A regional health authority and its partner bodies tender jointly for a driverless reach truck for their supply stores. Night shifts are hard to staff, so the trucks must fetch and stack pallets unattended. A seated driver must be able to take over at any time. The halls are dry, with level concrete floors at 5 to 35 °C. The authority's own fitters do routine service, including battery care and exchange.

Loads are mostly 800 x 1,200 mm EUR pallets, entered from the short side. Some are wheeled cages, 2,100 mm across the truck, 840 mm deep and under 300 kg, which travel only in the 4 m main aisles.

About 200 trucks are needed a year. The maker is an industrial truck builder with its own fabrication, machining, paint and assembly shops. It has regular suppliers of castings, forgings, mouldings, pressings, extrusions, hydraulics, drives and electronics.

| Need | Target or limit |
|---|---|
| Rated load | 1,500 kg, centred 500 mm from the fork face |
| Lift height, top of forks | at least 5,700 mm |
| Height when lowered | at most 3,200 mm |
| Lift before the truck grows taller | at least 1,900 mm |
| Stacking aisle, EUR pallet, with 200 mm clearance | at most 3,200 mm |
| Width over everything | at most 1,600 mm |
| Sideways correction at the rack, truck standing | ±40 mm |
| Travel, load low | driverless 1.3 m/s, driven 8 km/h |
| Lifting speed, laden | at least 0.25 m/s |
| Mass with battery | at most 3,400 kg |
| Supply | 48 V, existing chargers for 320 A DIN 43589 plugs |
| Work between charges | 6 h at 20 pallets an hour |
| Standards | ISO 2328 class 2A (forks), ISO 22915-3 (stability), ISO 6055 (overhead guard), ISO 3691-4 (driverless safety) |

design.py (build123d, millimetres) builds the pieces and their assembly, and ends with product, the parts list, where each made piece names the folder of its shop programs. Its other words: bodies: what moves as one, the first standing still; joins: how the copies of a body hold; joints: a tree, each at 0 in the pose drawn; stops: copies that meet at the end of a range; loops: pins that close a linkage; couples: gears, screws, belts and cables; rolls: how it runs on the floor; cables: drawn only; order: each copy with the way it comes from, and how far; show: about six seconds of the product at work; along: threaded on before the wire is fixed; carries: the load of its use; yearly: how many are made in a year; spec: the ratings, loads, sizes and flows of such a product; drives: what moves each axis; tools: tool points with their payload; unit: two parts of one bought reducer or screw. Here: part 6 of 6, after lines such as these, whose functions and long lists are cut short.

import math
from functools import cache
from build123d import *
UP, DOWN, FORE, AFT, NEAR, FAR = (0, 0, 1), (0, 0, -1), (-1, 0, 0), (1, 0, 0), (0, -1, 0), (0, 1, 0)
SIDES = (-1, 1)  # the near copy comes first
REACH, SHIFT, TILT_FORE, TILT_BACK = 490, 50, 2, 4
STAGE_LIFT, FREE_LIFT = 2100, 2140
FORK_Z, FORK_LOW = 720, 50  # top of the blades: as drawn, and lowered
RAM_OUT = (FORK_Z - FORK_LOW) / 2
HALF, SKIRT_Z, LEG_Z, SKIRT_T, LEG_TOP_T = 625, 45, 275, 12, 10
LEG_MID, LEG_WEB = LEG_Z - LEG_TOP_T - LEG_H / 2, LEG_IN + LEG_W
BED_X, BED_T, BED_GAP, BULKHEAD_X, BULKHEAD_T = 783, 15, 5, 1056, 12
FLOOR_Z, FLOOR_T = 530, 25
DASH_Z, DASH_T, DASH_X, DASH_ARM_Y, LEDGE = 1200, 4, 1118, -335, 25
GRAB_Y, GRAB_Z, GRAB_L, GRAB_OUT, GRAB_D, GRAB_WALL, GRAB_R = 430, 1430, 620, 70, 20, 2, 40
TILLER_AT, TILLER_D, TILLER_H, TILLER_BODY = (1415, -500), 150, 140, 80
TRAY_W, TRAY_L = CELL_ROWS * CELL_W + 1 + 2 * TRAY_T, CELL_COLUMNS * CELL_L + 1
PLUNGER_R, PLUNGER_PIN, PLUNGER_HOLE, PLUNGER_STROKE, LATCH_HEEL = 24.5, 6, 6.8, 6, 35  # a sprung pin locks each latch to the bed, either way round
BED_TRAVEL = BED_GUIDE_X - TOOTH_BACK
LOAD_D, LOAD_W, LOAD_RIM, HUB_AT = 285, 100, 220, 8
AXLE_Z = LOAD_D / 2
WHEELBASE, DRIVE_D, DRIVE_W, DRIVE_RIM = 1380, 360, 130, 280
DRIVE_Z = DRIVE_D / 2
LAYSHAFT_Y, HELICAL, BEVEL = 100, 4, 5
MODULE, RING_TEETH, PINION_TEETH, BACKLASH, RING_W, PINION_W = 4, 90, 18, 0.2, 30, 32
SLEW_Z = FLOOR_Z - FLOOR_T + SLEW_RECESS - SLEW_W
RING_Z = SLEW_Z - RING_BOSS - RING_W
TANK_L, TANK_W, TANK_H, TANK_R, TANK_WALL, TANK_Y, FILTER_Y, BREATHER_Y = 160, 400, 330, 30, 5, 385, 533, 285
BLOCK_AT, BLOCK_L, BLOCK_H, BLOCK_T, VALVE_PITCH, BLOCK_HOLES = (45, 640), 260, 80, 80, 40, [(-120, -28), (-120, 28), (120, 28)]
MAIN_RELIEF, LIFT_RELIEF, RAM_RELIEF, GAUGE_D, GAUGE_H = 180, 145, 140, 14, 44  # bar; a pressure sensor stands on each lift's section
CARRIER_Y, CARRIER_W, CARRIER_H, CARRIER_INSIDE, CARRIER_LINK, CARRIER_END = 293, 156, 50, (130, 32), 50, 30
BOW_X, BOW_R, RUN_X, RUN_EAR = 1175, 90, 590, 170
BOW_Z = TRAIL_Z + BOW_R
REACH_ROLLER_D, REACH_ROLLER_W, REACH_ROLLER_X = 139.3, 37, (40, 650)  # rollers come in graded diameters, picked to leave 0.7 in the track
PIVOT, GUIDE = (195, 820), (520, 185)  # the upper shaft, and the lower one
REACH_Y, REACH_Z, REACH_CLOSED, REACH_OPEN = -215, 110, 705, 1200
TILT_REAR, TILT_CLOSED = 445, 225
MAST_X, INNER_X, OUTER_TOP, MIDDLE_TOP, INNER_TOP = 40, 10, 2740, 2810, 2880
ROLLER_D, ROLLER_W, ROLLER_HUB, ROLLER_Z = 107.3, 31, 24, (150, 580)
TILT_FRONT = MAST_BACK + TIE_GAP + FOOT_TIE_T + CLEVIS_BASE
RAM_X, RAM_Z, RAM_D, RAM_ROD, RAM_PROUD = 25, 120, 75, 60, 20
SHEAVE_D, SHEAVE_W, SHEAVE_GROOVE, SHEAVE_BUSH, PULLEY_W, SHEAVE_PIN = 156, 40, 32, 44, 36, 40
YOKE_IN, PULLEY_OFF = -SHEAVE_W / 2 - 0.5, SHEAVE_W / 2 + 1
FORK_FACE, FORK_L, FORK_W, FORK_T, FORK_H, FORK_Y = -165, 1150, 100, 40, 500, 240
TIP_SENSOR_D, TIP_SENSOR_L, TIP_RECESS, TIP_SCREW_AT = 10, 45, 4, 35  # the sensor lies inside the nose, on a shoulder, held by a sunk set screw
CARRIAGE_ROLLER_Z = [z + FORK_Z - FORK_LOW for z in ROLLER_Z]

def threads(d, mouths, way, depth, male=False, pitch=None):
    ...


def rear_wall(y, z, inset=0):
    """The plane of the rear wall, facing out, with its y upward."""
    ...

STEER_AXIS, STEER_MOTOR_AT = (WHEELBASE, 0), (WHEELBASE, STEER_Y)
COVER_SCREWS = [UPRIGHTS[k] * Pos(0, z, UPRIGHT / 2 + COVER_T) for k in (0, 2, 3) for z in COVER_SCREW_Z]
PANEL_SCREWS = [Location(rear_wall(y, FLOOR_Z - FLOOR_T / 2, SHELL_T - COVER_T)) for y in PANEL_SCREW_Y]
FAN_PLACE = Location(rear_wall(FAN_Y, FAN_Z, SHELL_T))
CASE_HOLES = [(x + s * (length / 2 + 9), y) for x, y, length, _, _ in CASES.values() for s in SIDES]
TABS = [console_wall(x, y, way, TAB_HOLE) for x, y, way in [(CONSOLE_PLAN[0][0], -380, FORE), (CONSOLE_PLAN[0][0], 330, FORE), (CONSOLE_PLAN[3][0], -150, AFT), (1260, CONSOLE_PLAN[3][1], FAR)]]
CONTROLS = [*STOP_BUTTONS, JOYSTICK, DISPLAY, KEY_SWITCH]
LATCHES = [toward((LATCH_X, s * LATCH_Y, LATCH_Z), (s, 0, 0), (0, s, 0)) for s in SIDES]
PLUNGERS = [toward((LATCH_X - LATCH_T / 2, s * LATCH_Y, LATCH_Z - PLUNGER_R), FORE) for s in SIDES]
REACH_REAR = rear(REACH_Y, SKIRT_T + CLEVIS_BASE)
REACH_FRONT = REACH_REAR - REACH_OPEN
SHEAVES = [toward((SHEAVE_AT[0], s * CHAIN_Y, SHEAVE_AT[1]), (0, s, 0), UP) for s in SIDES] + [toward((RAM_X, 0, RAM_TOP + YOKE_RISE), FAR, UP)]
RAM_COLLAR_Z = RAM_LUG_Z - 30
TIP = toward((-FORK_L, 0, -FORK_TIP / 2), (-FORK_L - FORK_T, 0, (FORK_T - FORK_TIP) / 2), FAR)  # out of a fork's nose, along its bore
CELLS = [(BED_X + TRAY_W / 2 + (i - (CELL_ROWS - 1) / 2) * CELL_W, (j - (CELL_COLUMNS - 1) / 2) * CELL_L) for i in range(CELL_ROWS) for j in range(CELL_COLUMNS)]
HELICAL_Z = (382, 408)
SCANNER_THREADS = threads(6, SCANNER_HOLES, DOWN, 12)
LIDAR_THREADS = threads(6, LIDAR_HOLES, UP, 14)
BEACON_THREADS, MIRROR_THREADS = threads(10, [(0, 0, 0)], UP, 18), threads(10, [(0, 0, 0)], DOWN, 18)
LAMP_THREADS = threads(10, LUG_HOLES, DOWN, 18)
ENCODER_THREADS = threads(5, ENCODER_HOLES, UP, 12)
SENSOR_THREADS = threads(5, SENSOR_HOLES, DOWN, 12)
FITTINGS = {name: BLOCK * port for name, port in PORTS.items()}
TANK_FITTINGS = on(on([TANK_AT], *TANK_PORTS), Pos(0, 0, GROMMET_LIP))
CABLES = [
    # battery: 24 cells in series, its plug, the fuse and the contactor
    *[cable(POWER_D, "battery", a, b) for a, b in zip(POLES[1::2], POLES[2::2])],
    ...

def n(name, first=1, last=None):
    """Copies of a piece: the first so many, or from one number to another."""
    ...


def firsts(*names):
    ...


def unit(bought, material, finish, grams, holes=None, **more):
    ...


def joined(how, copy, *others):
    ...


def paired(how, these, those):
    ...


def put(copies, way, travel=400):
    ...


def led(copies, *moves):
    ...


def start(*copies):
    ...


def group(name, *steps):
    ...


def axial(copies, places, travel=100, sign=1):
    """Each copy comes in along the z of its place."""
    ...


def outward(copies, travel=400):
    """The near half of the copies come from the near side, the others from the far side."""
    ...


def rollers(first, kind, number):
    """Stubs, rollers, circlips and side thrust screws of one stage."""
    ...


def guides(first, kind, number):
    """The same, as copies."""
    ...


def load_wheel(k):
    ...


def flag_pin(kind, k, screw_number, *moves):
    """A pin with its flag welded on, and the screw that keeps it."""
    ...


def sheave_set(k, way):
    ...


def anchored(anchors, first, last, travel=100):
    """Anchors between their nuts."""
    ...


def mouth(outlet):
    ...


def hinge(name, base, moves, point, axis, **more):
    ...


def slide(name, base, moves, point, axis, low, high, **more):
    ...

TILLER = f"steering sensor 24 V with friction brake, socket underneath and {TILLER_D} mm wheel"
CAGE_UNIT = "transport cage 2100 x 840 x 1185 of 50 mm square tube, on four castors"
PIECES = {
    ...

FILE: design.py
    "Steering wheel": unit(TILLER, "PA6", "black plastic", 450),
    **{name: unit(bought, "PA6", finish, grams, threads(22, [(0, 0, 0)], DOWN, 16, True)) for name, bought, finish, grams in [
        ("Stop button", "emergency stop button 22 mm, 40 mm head, twist release, 2 NC", "#9c1f18 plastic", 56),
        ("Key switch", "key switch 22 mm, off - manual - automatic, 60 V 16 A", "black plastic", 70), ("Power stud", "gas-tight feed-through terminal 320 A, 22 mm mounting", "black plastic", 130),
        ("Joystick", "two-axis Hall joystick 22 mm, CAN", "black plastic", 120), ("Display", "7 inch vehicle display 24 V 6 W, 22 mm mounting", "#55585c plastic", 450)]},
    "Safety scanner": unit("safety laser scanner 275 degrees, 24 V 4 W", "aluminium", "black plastic", 700, SCANNER_THREADS),
    "Navigation laser": unit("navigation laser scanner 360 degrees, 24 V 10 W", "aluminium", "#22324a plastic", 900, LIDAR_THREADS),
    "Beacon": unit("amber LED beacon 24 V 4 W, M10 insert", "PC", "#e8641e plastic", 210, BEACON_THREADS),
    "Dome mirror": unit("panoramic dome mirror 200, M10 insert", "acrylic", "#2a2622 plastic", 480, MIRROR_THREADS),
    "Spot lamp": unit("blue LED spot lamp 24 V 10 W", "aluminium", "black plastic", 480, LAMP_THREADS),
    "Front camera": unit("3D obstacle camera 24 V 8 W", "aluminium", "black plastic", 520, LAMP_THREADS),
    "Wire encoder": unit("two-channel draw-wire encoder 24 V, CANopen Safety", "aluminium", "black plastic", 420, ENCODER_THREADS),
    "Pallet sensor": unit("pallet laser sensor 24 V 3 W", "aluminium", "black plastic", 260, SENSOR_THREADS),
    "Fork tip sensor": unit(f"photoelectric sensor 24 V 1 W, in a smooth steel barrel {TIP_SENSOR_D} x {TIP_SENSOR_L}", "stainless steel", "steel", 18),
    "Cage": unit(CAGE_UNIT, "steel tube", "#1d1d1f paint", 95000, prop=True),
    "Cage deck": unit("plywood deck of the transport cage", "plywood", "#94797a paint", 11000, prop=True),
    "Cage wheel": unit(CAGE_UNIT, "polyurethane", "#7c3a3c plastic", 220, prop=True),
    "Carton": unit("carton 735 x 730 x 680", "card", "#9c8660 paint", 3500, prop=True),
}

CAGE = [*firsts("Cage", "Cage deck"), *n("Cage wheel", 4), *n("Carton", 2)]
BODIES = {  # the rollers' outer rings, the fan's wheel, the pump's rotor, pedals and buttons stand still with their cases
    "frame": ["Leg rail-1"],
    **{f"{side} wheel": [f"Load wheel hub-{k}", f"Load tyre-{k}", f"Hub seal-{k}", f"Hub cap-{k}", *n("Bearing cup", 2 * k - 1, 2 * k)] for k, side in ((1, "near"), (2, "far"))},
    "drive unit": [*firsts("Gearbox housing", "Ring gear", "Slewing inner ring"), *n("Slewing screw", 8)],
    "drive wheel": [*firsts("Gearbox output", "Wheel centre", "Drive tyre"), *n("Wheel bolt", 5)],
    "layshaft": ["Gearbox layshaft-1"],
    "rotor": firsts("Gearbox input", "Traction rotor", "Brake disc", "Key"),
    "pinion": [*firsts("Steering motor shaft", "Steering pinion"), "Key-2", "Pinion circlip-1"],
    "steering wheel": ["Steering wheel-1"],
    "battery": [*firsts("Battery bed", "Battery bar"), *[c for name in ("Bed guide", "Battery stop", "Latch pivot", "Battery tray", "Tray end") for c in n(name, 2)], *n("Eye rim", 4), *n("Bed lug", 4), *n("Bed roller", 4), *n("Roller nut", 4), *n("Cell", len(CELLS))],
    **{f"{side} latch": [f"Battery latch-{k}", f"Plunger body-{k}"] for k, side in ((1, "near"), (2, "far"))},
    **{f"{side} plunger": [f"Plunger pin-{k}"] for k, side in ((1, "near"), (2, "far"))},
    "chain bow": ["Energy chain-1"],
    "reach carriage": [*n("Cheek", 2), *firsts("Front tie", "Rear tie", "Carriage cover", "Shift rod", "Wire encoder", "Scanner bracket", "Carrier run"), *n("Cover plate screw", 4), *guides(1, "Reach roller", 1),
                       *n("Clevis lug", 2), "Clevis pin-2", "Clevis flag-2", "Flag screw-2", *n("Shift shaft", 2), *n("Shaft screw", 4), *n("Tie screw", 2), "Safety scanner-3", *n("Scanner screw", 5, 6), *n("Carrier screw", 2), "Cylinder screw-4"],
    "shift frame": [*[c for name in ("Hanger", "Pivot washer", "Sleeve lug", "Sleeve circlip", "Set screw", "Shift cylinder screw") for c in n(name, 2)], *n("Sleeve bush", 4), *n("Pivot shim", 4),
                    *firsts("Shift sleeve", "Guide sleeve", "Hose bar", "Shift barrel"), "Clevis pin-4", "Clevis flag-4", "Flag screw-4"],
    "reach barrel": ["Reach barrel-1"],
    "reach rod": ["Reach rod-1"],
    "tilt barrel": ["Tilt barrel-1"],
    "tilt rod": ["Tilt rod-1"],
    "outer mast": [*[c for name in ("Outer rail", "Mast column", "Mast lug", "Lug bush", "Foot spacer", "Head guard", "Cylinder foot", "Cylinder collar", "Lift barrel", "Cylinder screw", "Chain anchor") for c in n(name, 2)],
                   *n("Guide pad", 4), "Safety switch-2",
                   *firsts("Foot tie", "Outer head", "Head rib", "Encoder bracket"), "Wire encoder-2", *n("Bracket screw", 4), *n("Anchor nut", 4), *n("Clevis lug", 3, 4), "Clevis pin-3", "Clevis flag-3", "Flag screw-3"],
    "middle mast": [*[c for name in ("Middle rail", "Middle tie", "Lift rod", "Rod screw", "Sheave pin", "Sheave flag") for c in n(name, 2)], *n("Flag screw", 5, 6), "Middle head-1", *n("Sheave plate", 4), *guides(5, "Mast roller", 1)],
    "inner mast": [*n("Inner rail", 2), *n("Inner tie", 2), *n("Carriage stop", 2), *n("Chain lug", 3), *firsts("Inner foot", "Ram foot", "Ram collar", "Free lift barrel"), "Cylinder screw-3", *n("Long anchor", 3), *n("Anchor nut", 7, 12),
                   *guides(9, "Mast roller", 5)],
    "ram": [*firsts("Free lift rod", "Yoke base", "Yoke screw", "Keeper bolt", "Keeper nut"), *n("Yoke plate", 2), "Sheave pin-3", "Sheave flag-3", "Flag screw-7"],
    **{f"pulley {k}": [f"Hose pulley-{k}"] for k in (1, 2, 3)},
    **{f"sheave {k}": [f"Sheave-{k}", f"Sheave bush-{k}"] for k in (1, 2, 3)},
    "fork carriage": [*firsts("Carriage bar", "Lower bar", "Anchor plate", "Pallet sensor"), *[c for name in ("Roller plate", "Fork", "Fork latch", "Fork tip sensor", "Backrest side", "Backrest rail") for c in n(name, 2)],
                      *n("Backrest bar", 4), *n("Backrest screw", 4), *n("Tip screw", 2), *n("Tie screw", 3, 4), "Chain anchor-3", *n("Anchor nut", 5, 6), *guides(13, "Mast roller", 9), *CAGE],
}

JOINS = [  # welds are MAG fillets; the kick bands are stitch welded along their edges
    *[j for k in (1, 2) for j in joined("weld", f"Leg rail-{k}", f"Leg top-{k}", f"Leg end-{k}", f"Leg floor-{k}", f"Stub axle-{k}", f"Wheel hood-{k}") + joined("weld", f"Leg side-{k}", f"Leg top-{k}", f"Leg floor-{k}", f"Seam plate-{k}", f"Wheel hood-{k}")
      + joined("weld", "Skirt-1", f"Seam plate-{k}", f"Tip pad-{k}", f"Scanner roof-{k}", f"Reach gusset-{k}") + joined("weld", f"Reach gusset-{k}", "Leg end-1", "Seam plate-1")
      + [[f"Scanner roof-{k}", f"Scanner guard-{k}", "weld"], [f"Leg top-{k}", "Bulkhead-1", "weld"]]],
    *joined("weld", "Bulkhead-1", "Drive plate-1", "Near shell-1", "Far shell-1", "Hose trough-1", "Switch tab-1", *n("Battery stop", 3, 4)), ["Hose trough-1", "Skirt-1", "weld"],
    *joined("weld", "Battery bed-1", "Battery bar-1", *n("Bed guide", 2), *n("Bed lug", 4), *n("Battery stop", 2)),
    *joined("weld", "Drive plate-1", "Guard post-1", "Foot plate-1", *n("Upright", 4)), *joined("weld", "Guard post-1", "Tiller plate-1", "Roof bearer-1"), ["Pillar cap-1", "Roof bearer-2", "weld"],
    *joined("weld", "Near shell-1", "Leg side-1", "Skirt-1", "Drive plate-1", "Near kick band-1", "Guard post-1", "Dash ledge-1", "Tiller plate-1"),
    *joined("weld", "Far shell-1", "Leg side-2", "Skirt-1", "Drive plate-1", "Far kick band-1", "Pillar front-1", "Pillar cap-1", "Grab handle-1", "Dash ledge-2"),
    *joined("weld", "Pillar plate-1", "Pillar front-1", "Pillar cap-1"), ["Head pad-1", "Pillar plate-1", "glue"], ["Floor mat-1", "Drive plate-1", "glue"],
    ["Seat deck-1", "Cable duct-1", "weld"], *joined("weld", "Dash plate-1", *n("Console tab", 4)), *joined("tie", "Guard post-1", *n("Cable tie", 2)),
    *joined("snap", "Seat deck-1", *n("Deck grommet", 2), "Deck plug-1"), *joined("snap", "Dash plate-1", *n("Dash grommet", 2), "Duct edging-1"), ["Console-1", "Fuse hatch-1", "snap"],
    *joined("weld", "Roof frame-1", "Roof frame-2", *n("Roof slat", 4), "Roof seat-1"), *joined("weld", "Roof frame-2", *n("Roof slat", 5, 8), "Roof seat-2"),
    *joined("weld", "Roof strip-1", *n("Roof slat", 8)), *paired("weld", n("Roof lug", 2), ["Roof slat-1", "Roof slat-8"]),
    *joined("weld", "Battery tray-1", "Battery tray-2", *n("Tray end", 2)), *joined("weld", "Battery tray-2", *n("Tray end", 2)), *joined("rests", "Battery bed-1", *n("Battery tray", 2)),
    *joined("weld", "Tray end-1", *n("Eye rim", 2)), *joined("weld", "Tray end-2", *n("Eye rim", 3, 4)),
    *joined("rests", "Battery tray-1", *n("Cell", len(CELLS) // 2)), *joined("rests", "Battery tray-2", *n("Cell", len(CELLS) // 2 + 1, len(CELLS))),
    ["Battery plug-1", "Battery socket-1", "press"],  # the plug is held by its sprung contacts, and comes out by hand
    *joined("snap", "Oil tank-1", *n("Tank seal", 3)), *paired("snap", firsts("Return filter", "Breather", "Tank spigot"), n("Tank seal", 3)),
    *[j for k in (1, 2) for j in joined("press", f"Load wheel hub-{k}", f"Load tyre-{k}", f"Hub seal-{k}", f"Hub cap-{k}", *n("Bearing cup", 2 * k - 1, 2 * k))],
    ["Wheel centre-1", "Drive tyre-1", "press"],
    *paired("weld", n("Clevis flag", 4) + n("Sheave flag", 3), n("Clevis pin", 4) + n("Sheave pin", 3)), ["Pinion circlip-1", "Steering motor shaft-1", "snap"], *paired("snap", n("Roller circlip", 16), n("Roller stub", 16)),
    *joined("snap", "Shift sleeve-1", *n("Sleeve circlip", 2)),
    *paired("weld", n("Roller stub", 16), [c for name in ("Cheek", "Middle rail", "Inner rail", "Roller plate") for c in n(name, 2) for _ in SIDES]),
    *joined("weld", "Front tie-1", *n("Cheek", 2), *n("Clevis lug", 2), "Scanner bracket-1"), *joined("weld", "Rear tie-1", *n("Cheek", 2)),
    *joined("weld", "Guide sleeve-1", *n("Hanger", 2), *n("Sleeve lug", 2)), *joined("weld", "Hose bar-1", *n("Hanger", 2)), *paired("press", n("Sleeve bush", 4), [c for c in firsts("Shift sleeve", "Guide sleeve") for _ in SIDES]),
    *paired("press", n("Lug bush", 2) + n("Sheave bush", 3), n("Mast lug", 2) + n("Sheave", 3)),
    *[j for k in (1, 2) for j in joined("weld", f"Outer rail-{k}", *[f"{name}-{k}" for name in ("Mast column", "Mast lug", "Foot spacer", "Head guard", "Cylinder foot", "Cylinder collar")], "Outer head-1", "Head rib-1")
      + joined("press", f"Outer rail-{k}", *n("Guide pad", 2 * k - 1, 2 * k))],
    *joined("weld", "Foot tie-1", *n("Foot spacer", 2), *n("Clevis lug", 3, 4)), *joined("weld", "Outer head-1", "Head rib-1", *n("Mast column", 2)),
    *[j for rail in n("Middle rail", 2) for j in joined("weld", rail, *n("Middle tie", 2), "Middle head-1")], *joined("weld", "Middle head-1", *n("Sheave plate", 4)),
    *[j for rail in n("Inner rail", 2) for j in joined("weld", rail, "Inner foot-1", *n("Inner tie", 2))], *joined("weld", "Inner foot-1", "Ram foot-1", *n("Chain lug", 2)), *joined("weld", "Inner tie-1", "Chain lug-3", "Ram collar-1"),
    *paired("weld", n("Carriage stop", 2), n("Inner rail", 2)), *joined("weld", "Yoke base-1", *n("Yoke plate", 2)),
    *[j for plate in n("Roller plate", 2) for j in joined("weld", plate, *firsts("Carriage bar", "Lower bar", "Anchor plate"))], ["Anchor plate-1", "Lower bar-1", "weld"],
    *[j for rail in n("Backrest rail", 2) for j in joined("weld", rail, *n("Backrest side", 2), *n("Backrest bar", 4))],
    *joined("rests", "Cage-1", *n("Fork", 2)), *joined("rests", "Cage deck-1", "Cage-1", *n("Carton", 2)),
]

ORDER = [
    # the frame is welded and painted
    start(*n("Leg rail", 2)), *outward(n("Stub axle", 2)), put(n("Leg end", 2), AFT), put(n("Leg top", 2), UP), *outward(n("Wheel hood", 2)), *outward(n("Leg floor", 2)), *outward(n("Seam plate", 2)), *outward(n("Leg side", 2)),
    put("Skirt-1", AFT, 600), put("Reach gusset-1", DOWN), put("Reach gusset-2", UP), put(n("Tip pad", 2), DOWN), put(n("Scanner guard", 2), UP), put(n("Scanner roof", 2), UP),
    put("Bulkhead-1", UP), put("Switch tab-1", AFT, 100), put("Hose trough-1", DOWN), put("Drive plate-1", AFT, 600), put("Near shell-1", NEAR), put("Far shell-1", FAR), put(n("Battery stop", 3, 4), FORE), put("Near kick band-1", NEAR), put("Far kick band-1", FAR),
    put(["Foot plate-1", "Guard post-1", *n("Upright", 4)], UP, 1700), put([*n("Dash ledge", 2), "Tiller plate-1"], UP), put("Pillar front-1", FORE), put("Pillar cap-1", UP), put(n("Roof bearer", 2), UP),
    put("Pillar plate-1", NEAR), *axial(["Grab handle-1"], [Location(rear_wall(GRAB_Y, GRAB_Z))]),
    *load_wheel(1), *load_wheel(2),
    put(n("Safety scanner", 2), DOWN, 200), put(n("Scanner screw", 4), UP, 30), put(n("Scanner shelf", 2), DOWN, 50), put(n("Shelf screw", 4), DOWN, 50), put("Horn-1", AFT, 600),
    led("Safety switch-1", (0, 0, 50), (600, 0, 0)), put(n("Latch switch", 2), UP, 50), put(n("Switch screw", 4), UP, 30),
    # the drive unit goes in from below
    group("drive unit", start(*firsts("Gearbox housing", "Gearbox input", "Gearbox layshaft", "Gearbox output")), group("drive wheel", start("Wheel centre-1"), put("Drive tyre-1", NEAR)),
          put("@drive wheel", NEAR), put(n("Wheel bolt", 5), NEAR, 100), put("Ring gear-1", UP, 100), put(firsts("Slewing outer ring", "Slewing inner ring"), UP, 100), put(n("Slewing screw", 8), UP, 100)),
    put("@drive unit", DOWN, 600), put(n("Drive plate screw", 8), UP, 60),
    # the motor bay
    put("Centre switch-1", UP, 100),
    group("tank", start("Oil tank-1"), *axial(n("Tank seal", 3), TANK_FITTINGS, 20), *axial(firsts("Return filter", "Breather", "Tank spigot"), TANK_FITTINGS, TANK_H)), led("@tank", (0, 0, 60), (0, -100, 0), (0, 0, 1700)),
    put("Tank strap-1", UP, 1700), put("Cover screw-11", AFT, 30), put("Cover screw-12", UP, 30), led(n("Rubber buffer", 4), (0, 0, 125), (0, -40, 0), (0, 0, 1700)),
    group("valves", start("Valve block-1"), *axial(n("Port fitting", len(FITTINGS)), FITTINGS.values(), 20), put(n("Pressure sensor", 2), UP, 50)), led("@valves", (40, 0, 0), (0, 0, 1700)), put(n("Block screw", len(BLOCK_HOLES)), AFT, 100),
    led("Heat plate-1", (40, 0, 0), (0, 0, 1500)), led(n("Inverter", 2), (40, 0, 0), (0, 0, 1500)), led(n("Inverter screw", 8)[1::2], (90, 0, 0), (0, 0, 1500)), led(n("Inverter screw", 8)[::2], (90, 0, 0), (0, 0, 1500)),
    group("pump", start(*firsts("Pump motor", "Pump motor shield")), put("Pump plate-1", DOWN, 100), put("Gear pump-1", DOWN, 150), put(n("Pump screw", 6), DOWN, 150)),
    led("@pump", (0, 0, 125), (0, -40, 0), (0, 0, 1700)), put(n("Buffer screw", 4), UP, 30),
    group("steering motor", start(*firsts("Steering motor", "Steering motor shaft")), put("Key-2", NEAR, 60), put("Steering pinion-1", DOWN, 60), put("Pinion circlip-1", DOWN, 20)),
    put("@steering motor", UP, 1700), put(n("Steering motor screw", 4), UP, 40),
    group("traction motor", start(*firsts("Traction stator", "Traction end shield", "Traction rotor")), put("Key-1", AFT, 30), put(firsts("Brake body", "Brake disc"), UP, 100), put(n("Brake screw", 3), UP, 100)),
    put("@traction motor", UP, 1700), put(n("Motor screw", 4), UP, 50),
    # seat and covers
    put("Floor mat-1", UP, 300), put(n("Pedal", 2), UP, 300), put(n("Pedal screw", 4), UP, 30),
    group("seat", start("Seat deck-1"), put("Cable duct-1", UP), put([*n("Deck grommet", 2), "Deck plug-1"], UP, 20), put("Seat-1", UP), put(n("Deck screw", 5, 8), DOWN, 40)), led("@seat", (0, 0, 20), (0, -130, 0), (0, 0, 1200)), put(n("Deck screw", 4), UP, 30),
    put("Rear panel-1", AFT, 200), *axial(n("Cover screw", 4), PANEL_SCREWS, 30),
    group("motor cover", start("Motor cover-1"), *axial(["Fan-1"], [FAN_PLACE], 100, -1), put(n("Fan screw", 4), Plane(FAN_PLACE).z_dir, 30)), put("@motor cover", AFT, 600), *axial(n("Cover screw", 5, 10), COVER_SCREWS, 30),
    group("dash", start("Dash plate-1"), put(n("Console tab", 4), UP, 100), put([*n("Dash grommet", 2), "Duct edging-1"], UP, 20), put(firsts("Navigation computer", "Safety controller", "Converter", "Steering controller", "Main contactor", "Main fuse", "Branch fuses"), UP, 100),
          put(n("Case screw", len(CASE_HOLES)), UP, 100), put(n("Standoff", 4), UP, 30), put("Valve driver board-1", UP, 100), put(n("Board screw", 4), UP, 30), put("Battery socket-1", DOWN, 100), put(n("Dash screw", 6, 7), UP, 30),
          put(n("Power stud", 2), UP, 50), put(n("Panel nut", 6, 7), DOWN, 50)),
    led("@dash", (0, 0, 200), (0, 40, 0), (-900, 0, 0)), put(n("Dash screw", 5), UP, 30),
    group("console", start("Console-1"), *axial([*n("Stop button", 2), *firsts("Joystick", "Display", "Key switch")], CONTROLS, 70), *axial(n("Panel nut", 5), CONTROLS, 50, -1), put("Fuse hatch-1", UP, 40)),
    led("@console", (0, 0, 150), (0, 60, 0), (-900, 0, 0)), *axial(n("Console screw", 4), TABS, 20),
    put(firsts("Steering sensor", "Steering wheel"), UP, 200), led(n("Tiller screw", 2), (0, 0, -100), (0, 150, 0), (400, 0, 0)), put("Head pad-1", NEAR, 100), {"put": n("Cable tie", 2), "in_place": "tied"},
    group("roof", start("Roof frame-1"), put("Roof frame-2", FAR), put(n("Roof slat", 8) + n("Roof seat", 2), UP, 100), put(n("Roof lug", 2), DOWN, 100), put("Roof strip-1", UP, 100),
          put(firsts("Beacon", "Navigation laser"), UP, 100), put(["Strip screw-2", *n("Lidar screw", 2)], DOWN, 100), put(firsts("Dome mirror", "Spot lamp", "Front camera"), DOWN, 100),
          put(["Strip screw-1", *n("Roof screw", 4)], UP, 100)),
    put("@roof", UP, 300), put(n("Guard screw", 4), UP, 100),
    # the mast is built aside, hung in the reach carriage, and rolled into the legs
    group("reach carriage", start("Front tie-1", "Rear tie-1"), *outward(n("Cheek", 2)), put("Clevis lug-1", DOWN, 100), put(["Clevis lug-2", "Scanner bracket-1"], UP, 200), *rollers(1, "Reach roller", 1),
          put("Wire encoder-1", AFT, 100), put(n("Tie screw", 2), FORE, 50), put("Safety scanner-3", DOWN, 150), put(n("Scanner screw", 5, 6), UP, 30),
          group("mast", start(*n("Outer rail", 2)), put(n("Mast lug", 2) + n("Foot spacer", 2), AFT, 100), put(n("Mast column", 2), AFT, 200), put("Foot tie-1", AFT, 200), put(n("Clevis lug", 3, 4), AFT, 100),
                put("Outer head-1", AFT, 200), put("Head rib-1", AFT, 200), put(n("Head guard", 2), AFT, 200), *outward(n("Cylinder foot", 2), 100), *outward(n("Cylinder collar", 2), 100),
                *outward(n("Lug bush", 2), 100), *outward(n("Guide pad", 4)[::-1], 30), put("Safety switch-2", AFT, 60),
                put(n("Lift barrel", 2) + n("Lift rod", 2), UP, 2400), put(n("Cylinder screw", 2), DOWN, 60), *anchored(n("Chain anchor", 2), 1, 4),
                group("encoder", start("Encoder bracket-1"), put("Wire encoder-2", FORE, 100), put(n("Bracket screw", 3, 4), AFT, 30)), put("@encoder", AFT, 200), put(n("Bracket screw", 2), NEAR, 20),
                group("middle mast", start(*n("Middle rail", 2)), put(n("Middle tie", 2), AFT, 100), put("Middle head-1", UP, 100), put(n("Sheave plate", 4), AFT, 300),
                      *rollers(5, "Mast roller", 1), *sheave_set(1, DOWN), *sheave_set(2, DOWN),
                      group("inner mast", start(*n("Inner rail", 2)), put(["Inner foot-1", *n("Inner tie", 2)], AFT, 100), put(n("Carriage stop", 2), UP, 200), put(n("Chain lug", 3), AFT, 200), put(firsts("Ram foot", "Ram collar"), FORE, 200), *rollers(9, "Mast roller", 5),
                            put(firsts("Free lift barrel", "Free lift rod"), UP, 2900), put("Cylinder screw-3", DOWN, 60),
                            group("yoke", start("Yoke base-1"), *outward(n("Yoke plate", 2), 50)), put("@yoke", FORE, 200), put("Yoke screw-1", UP, 200), *sheave_set(3, FORE),
                            led("Keeper bolt-1", (0, -112, 0), (0, 0, 40), (0, 40, 0), (-300, 0, 0)), put("Keeper nut-1", FAR, 20), *anchored(n("Long anchor", 3), 7, 12, 250),
                            group("fork carriage", start(*n("Roller plate", 2)), put("Anchor plate-1", FORE, 100), put(firsts("Carriage bar", "Lower bar"), FORE, 100), *rollers(13, "Mast roller", 9), *anchored(["Chain anchor-3"], 5, 6),
                                  put("Pallet sensor-1", DOWN, 100), put(n("Tie screw", 3, 4), UP, 50)),
                            put("@fork carriage", DOWN, 1400)),
                      put("@inner mast", DOWN, 2900)),
                put("@middle mast", UP, 2900), put(n("Rod screw", 2), UP, 70),

                group("shift frame", start("Guide sleeve-1"), *outward(n("Sleeve lug", 2)), *outward(n("Hanger", 2), 100), put("Hose bar-1", AFT, 100), *outward(n("Sleeve bush", 3, 4), 100),
                      led(firsts("Shift barrel", "Shift rod"), (0, -140, 0), (300, 0, 0)), put(n("Shift cylinder screw", 2), FAR, 60)),
                put("@shift frame", AFT, 400), put(n("Pivot washer", 2), AFT, 150), put(n("Pivot shim", 2), AFT, 150),
                group("pivot sleeve", start("Shift sleeve-1"), *outward(n("Sleeve bush", 2), 100)), put("@pivot sleeve", NEAR, 800), *outward(n("Pivot shim", 3, 4), 60), *outward(n("Sleeve circlip", 2), 60), put(n("Set screw", 2), UP, 30),
                put(firsts("Tilt barrel", "Tilt rod"), DOWN, 200), *flag_pin("Clevis", 3, 3, (0, 0, -200)), *flag_pin("Clevis", 4, 4, (0, 0, -200))),
          put("@mast", UP, 900), put(n("Shift shaft", 2), NEAR, 1000), put(n("Shaft screw", 4), UP, 130), put("Cylinder screw-4", FAR, 60)),
    put("@reach carriage", FORE, 1000), put(n("Reach stop", 2), FORE, 200), put(n("Reach stop screw", 2), FAR, 50), put(n("Reach stop screw", 3, 4), NEAR, 50),
    led(firsts("Reach barrel", "Reach rod"), (0, 70, 0), (0, 0, -200)), *flag_pin("Clevis", 1, 1, (0, 0, -100)), *flag_pin("Clevis", 2, 2, (0, 0, -100)), put("Carriage cover-1", UP, 300), put(n("Cover plate screw", 4), UP, 30),
    {"put": firsts("Carrier end", "Energy chain", "Carrier run"), "in_place": "threaded"}, put(n("Carrier screw", 2), DOWN, 30), led(n("Carrier screw", 3, 4), (0, 0, 30), (0, -250, 0), (0, 0, -500)),
    put("Wheel screen-1", DOWN, 500), put(n("Screen screw", 2), DOWN, 30),
    # the battery is lowered between mast and body, and rolled in on its bed
    group("bed", start("Battery bed-1"), put(["Battery bar-1", *n("Battery stop", 2)], UP, 100), put(n("Bed guide", 2), DOWN, 100), *outward(n("Bed lug", 4), 100), *outward(n("Bed roller", 4), 100), *outward(n("Roller nut", 4)[::-1], 30),
          group("battery", start("Battery tray-1"), put("Battery tray-2", AFT), *outward(n("Tray end", 2)), *outward(n("Eye rim", 4), 30), *[put(cell, UP, 850) for cell in n("Cell", len(CELLS))]), put("@battery", UP, 200)),
    led("@bed", (-400, 0, 0), (0, 0, 2700)), put(n("Battery latch", 2), UP, 100), put(n("Latch pivot", 2), FORE, 50), *[put([f"Plunger body-{k}", f"Plunger pin-{k}"], FORE, 50) for k in (1, 2)], put("Battery plug-1", FORE, 150),
    *outward(n("Fork", 2), 300), put(n("Fork latch", 2), UP, 50), put(n("Fork tip sensor", 2), Plane(TIP).z_dir, 60), put(n("Tip screw", 2), FAR, 50),
    group("backrest", start(*n("Backrest side", 2)), put(n("Backrest rail", 2), FORE, 100), put(n("Backrest bar", 4), FORE, 100)), put("@backrest", UP, 800), *outward(n("Backrest screw", 4), 50),
    group("cage", start("Cage-1", *n("Cage wheel", 4)), put("Cage deck-1", AFT, 900), put(n("Carton", 2), AFT, 900)),
    put("@cage", UP, 2300),
]

product = {
    "name": "Autonomous reach truck",
    "yearly": 200,
    "pieces": PIECES,
    "bodies": BODIES,
    "joins": JOINS,
    "joints": [
        hinge("near wheel", "frame", "near wheel", (0, -LEG_WEB - HUB_AT - LOAD_W / 2, AXLE_Z), FAR),
        hinge("far wheel", "frame", "far wheel", (0, LEG_WEB + HUB_AT + LOAD_W / 2, AXLE_Z), FAR),
        hinge("steer", "frame", "drive unit", (WHEELBASE, 0, SLEW_Z), UP),
        hinge("drive", "drive unit", "drive wheel", (WHEELBASE, 0, DRIVE_Z), FAR),
        hinge("layshaft", "drive unit", "layshaft", (WHEELBASE, LAYSHAFT_Y, HELICAL_Z[0]), UP),
        hinge("rotor", "drive unit", "rotor", (WHEELBASE, 0, RING_Z), UP),
        hinge("pinion", "frame", "pinion", (*STEER_MOTOR_AT, FLOOR_Z), UP),
        hinge("steering wheel", "frame", "steering wheel", (*TILLER_AT, DASH_Z + TILLER_H - 20), UP),
        slide("reach", "frame", "reach carriage", (REACH_ROLLER_X[0], 0, LEG_MID), AFT, 0, REACH),
        slide("chain bow", "frame", "chain bow", (BOW_X, CARRIER_Y, BOW_Z), AFT, 0, REACH / 2),
        slide("battery", "frame", "battery", (BED_X + TRAY_W / 2, 0, LEG_Z), AFT, -BED_TRAVEL, 0, lifts_off=True, after={"near plunger": PLUNGER_STROKE, "far plunger": PLUNGER_STROKE, "near latch": 90, "far latch": 90}),
        *[hinge(f"{side} latch", "battery", f"{side} latch", place.position, (s, 0, 0), range=[0, 180], after={"reach": REACH, f"{side} plunger": PLUNGER_STROKE}) for side, s, place in zip(("near", "far"), SIDES, LATCHES)],
        *[slide(f"{side} plunger", f"{side} latch", f"{side} plunger", place.position, FORE, 0, PLUNGER_STROKE) for side, place in zip(("near", "far"), PLUNGERS)],
        hinge("reach barrel", "frame", "reach barrel", (REACH_REAR, REACH_Y, REACH_Z), UP),
        {"name": "reach rod", "type": "slide", "on": "reach barrel", "moves": "reach rod", "at": [REACH_FRONT, REACH_Y, REACH_Z], "axis": list(FORE)},
        slide("shift", "reach carriage", "shift frame", (PIVOT[0], 0, PIVOT[1]), FAR, -SHIFT, SHIFT),
        hinge("tilt", "shift frame", "outer mast", (PIVOT[0], 0, PIVOT[1]), FAR, range=[-TILT_FORE, TILT_BACK]),
        hinge("tilt barrel", "shift frame", "tilt barrel", (TILT_REAR, 0, GUIDE[1]), FAR),
        {"name": "tilt rod", "type": "slide", "on": "tilt barrel", "moves": "tilt rod", "at": [TILT_FRONT, 0, GUIDE[1]], "axis": list(FORE)},
        slide("lift", "outer mast", "middle mast", (MAST_X, 0, ROLLER_Z[1]), UP, 0, STAGE_LIFT),
        slide("inner lift", "middle mast", "inner mast", (MAST_X, 0, ROLLER_Z[1]), UP, 0, STAGE_LIFT),
        slide("free lift", "inner mast", "fork carriage", (INNER_X, 0, CARRIAGE_ROLLER_Z[0]), UP, -2 * RAM_OUT, FREE_LIFT - 2 * RAM_OUT),
        slide("ram", "inner mast", "ram", (RAM_X, 0, RAM_COLLAR_Z), UP, -RAM_OUT, FREE_LIFT / 2 - RAM_OUT),
        *[hinge(f"{wheel} {k}", base, f"{wheel} {k}", (place * Pos(0, 0, z)).position, FAR)
          for k, (base, place) in enumerate(zip(("middle mast", "middle mast", "ram"), SHEAVES), 1) for wheel, z in (("sheave", 0), ("pulley", PULLEY_OFF + PULLEY_W / 2))],
    ],
    "stops": [{"joint": "reach", "at": 0, "between": ["Reach roller-1", "Reach stop-1"]}, {"joint": "reach", "at": REACH, "between": ["Reach roller-2", "Leg end-1"]},
              {"joint": "free lift", "at": FREE_LIFT - 2 * RAM_OUT, "between": ["Mast roller-10", "Carriage stop-1"]},
              *[{"joint": "shift", "at": s * SHIFT, "between": ["Shift barrel-1", "Shift rod-1"]} for s in SIDES],
              {"joint": "battery", "at": 0, "between": ["Battery bed-1", "Bulkhead-1"]}, {"joint": "battery", "at": -BED_TRAVEL, "between": ["Bed guide-1", "Cheek-1"]},
              *[{"joint": f"{side} latch", "at": angle, "between": [f"Battery latch-{k}", f"{rest}-{k}"]} for k, side in ((1, "near"), (2, "far")) for angle, rest in ((0, "Leg rail"), (180, "Cheek"))]],
    "loops": [{"between": ["tilt rod", "outer mast"], "at": [TILT_FRONT, 0, GUIDE[1]], "axis": list(FAR)}, {"between": ["reach rod", "reach carriage"], "at": [REACH_FRONT, REACH_Y, REACH_Z], "axis": list(UP)}],
    "couples": [
        {"follows": "pinion", "drive": "steer", "ratio": -RING_TEETH / PINION_TEETH, "between": ["Steering pinion-1", "Ring gear-1"]},
        {"follows": "layshaft", "drive": "drive", "ratio": BEVEL, "between": ["Gearbox layshaft-1", "Gearbox output-1"], "unit": True},
        {"follows": "rotor", "drive": "layshaft", "ratio": -HELICAL, "between": ["Gearbox input-1", "Gearbox layshaft-1"], "unit": True},
        {"follows": "inner lift", "drive": "lift", "ratio": 1, "cable": True},  # by the two main chains
        {"follows": "chain bow", "drive": "reach", "ratio": 0.5, "cable": True},  # the upper run of the energy chain, which pays out behind its bow, is left off
        {"follows": "ram", "drive": "free lift", "ratio": 0.5, "cable": True},  # it is the ram that drives the forks, by its chain; the sheaves aren't coupled to their chains
    ],
    "drives": [
        {"joint": "drive", "by": ["Traction stator-1", "Traction rotor-1"], "rated": 380, "peak": 1100, "speed": 880, "brake": True, "with": "steer"},
        {"joint": "steer", "by": ["Steering motor-1", "Steering motor shaft-1"], "rated": 300, "peak": 700, "speed": 80},
        # Cylinders are rated at 160 bar and peak at the main relief's 180, the lifts at 135 and their own reliefs' 145 and 140; their brakes are the valve block's seat valves
        {"joint": "reach", "by": ["Reach barrel-1", "Reach rod-1"], "rated": 20000, "peak": 22000, "speed": 150, "brake": True},  # rod side
        {"joint": "shift", "by": ["Shift barrel-1", "Shift rod-1"], "rated": 12000, "peak": 13500, "speed": 50, "brake": True},  # rod side
        {"joint": "tilt", "by": ["Tilt barrel-1", "Tilt rod-1"], "rated": 31000, "peak": 35000, "speed": 2.5, "brake": True},  # piston side, which the load presses on
        {"joint": "lift", "by": ["Lift barrel-1", "Lift rod-1"], "rated": 42900, "peak": 46100, "speed": 160, "brake": True},  # both side cylinders, 31 l/min
        {"joint": "free lift", "by": ["Free lift barrel-1", "Free lift rod-1"], "rated": 19000, "peak": 19700, "speed": 310, "brake": True},
    ],
    "tools": [{"on": "Fork-1", "at": [FORK_FACE - 500, 0, FORK_Z], "payload_kg": 1500}],
    "carries": [{"on": n("Fork", 2), "newtons": 14700}],
    "rolls": {"along": list(FORE), "wheels": [["near wheel", "Load tyre-1"], ["far wheel", "Load tyre-2"], ["drive", "Drive tyre-1"]]},
    # 48 V rail: battery, 465 Ah -> 320 A plug -> gas-tight studs through the dash -> 315 A fuse -> 400 A main contactor -> both inverters (70 mm2) and, by a 50 A fuse,
    #   the steering controller (40 A peak). The inverters share a limit of 260 A from the battery, the pump's first, so the rail carries 300 A at most.
    #   Inverter-1 drives the traction motor and reads its speed sensor, Inverter-2 the pump motor (300 A peak and 35 mm2 a phase); the steering controller drives the
    #   steering motor and reads its encoder, the centre switch and the steering wheel's sensor.
    # Key: a 15 A fuse ahead of the contactor feeds the key switch, and this the converter and the inverters' key inputs, which precharge them before the contactor shuts.
    #   Its second contact tells the safety controller manual or automatic. With the key off nothing draws. The battery is charged and watered drawn out.
    # 24 V rail: converter, 20 A -> navigation computer and safety controller, whose 10 A relay feeds the valve driver board.
    #   The board switches both coils of five valves (0.5 A each, measured), the brake (2.3 A), the contactor's coil (0.6 A), the horn and the fan.
    #   The safety controller feeds and reads, each on a lead of its own, both stop buttons, all three scanners, the pedals, the seat switch, both pressure sensors,
    #   both latch switches, the reach-home switch and the mast-down switch (0.3 A for these six); and by CANopen Safety speed, steering angle, both wire encoders and the strokes of free lift and tilt.
    #   The computer feeds and reads the navigation laser, camera, spot lamp, beacon, joystick and display, and through the safety controller's bus
    #   the shift cylinder's stroke sensor, and the pallet sensor with the sensors in the forks' tips.
    # Stopping: a scanner's field brakes the truck by its motor (stop category 1). At standstill, after 1 s or on a stop button, safe-torque-off and that relay open:
    #   the contactor drops, the valves shut and the brake falls in, within 0.1 s as its coil is clamped at 22 V. It gives 6.7 kN at the tyre.
    #   Retracted and laden the tyre grips to 6.9 kN at a friction of 0.6, so it rolls and steers: 0.8 m from 1.5 m/s, and 0.3 m to react, in a field of 1.4 m.
    #   Driverless, 1.5 m/s needs the reach home, the main lift down, the forks under 750 and the front scanner in the clear. Otherwise the limit is 0.3 m/s:
    #   reached out at full height the tyre passes only 1.7 kN, and the truck stops within 0.2 m, in a field of 0.4 m.
    # Height and reach: the main lift may only lower until the tilt cylinder's stroke sensor shows the mast upright or leaning back.
    #   The mast tilts forward only while the mast-down switch is made; above that, reach and tilt are ramped. Each switch is checked against its
    #   encoder at every stroke: a snapped or stuck wire leaves creeping and lowering only.
    # Load: rated load needs 126 bar at rest, and about 140 at full speed. The pressure sensors weigh it and stop both lifts above 1390 kg,
    #   or above 1600 kg once a driver, in manual mode, has confirmed a load at most 1000 deep; the lifts' reliefs open at 1820 kg at the latest.
    # Slack chain: the empty forks hold 14 bar in the free lift and 34 in the main lift, slack chains 1 and 9. Under 6 and 20 bar the lowering valves shut,
    #   and reach and travel are barred until lifting has drawn the chains taut.
    # Battery: travel and lift need both latch switches. With both open only the reach creeps, in manual mode; with one open nothing moves.
    # Oil: tank -> pump with its relief valve -> valve block, a section for each axis -> filter -> tank. All but the reach cylinder's hoses pass the energy chain.
    #   Both lifts are single acting and sink by their weight; the main lift's section has a port for each cylinder.
    "cables": CABLES,
    "order": ORDER,
    "show": [
        {"move": {"reach": REACH, "tilt": 3, "steer": 90}, "seconds": 1},
        {"move": {"steer": 0}, "seconds": 0.4},
        {"move": {"roll": 900}, "seconds": 0.9},
        {"move": {"free lift": FREE_LIFT - 2 * RAM_OUT, "tilt": 0}, "seconds": 0.9},
        {"move": {"lift": 1200}, "seconds": 0.9},
        {"move": {"reach": 0, "shift": SHIFT}, "seconds": 0.8},
        {"move": {"reach": REACH, "shift": 0}, "seconds": 0.6},
        {"move": {"lift": 0, "free lift": 0, "roll": 0}, "seconds": 1.1},
    ],
    "spec": {
        "grams": 2700000,
        "volts": 48,
        "flows": [{"of": "oil", "bar": MAIN_RELIEF, "bore": 8, "in": mouth(FITTINGS["pump"]), "out": mouth(FITTINGS["tank"])}],  # the valve block's bypass
    },
}
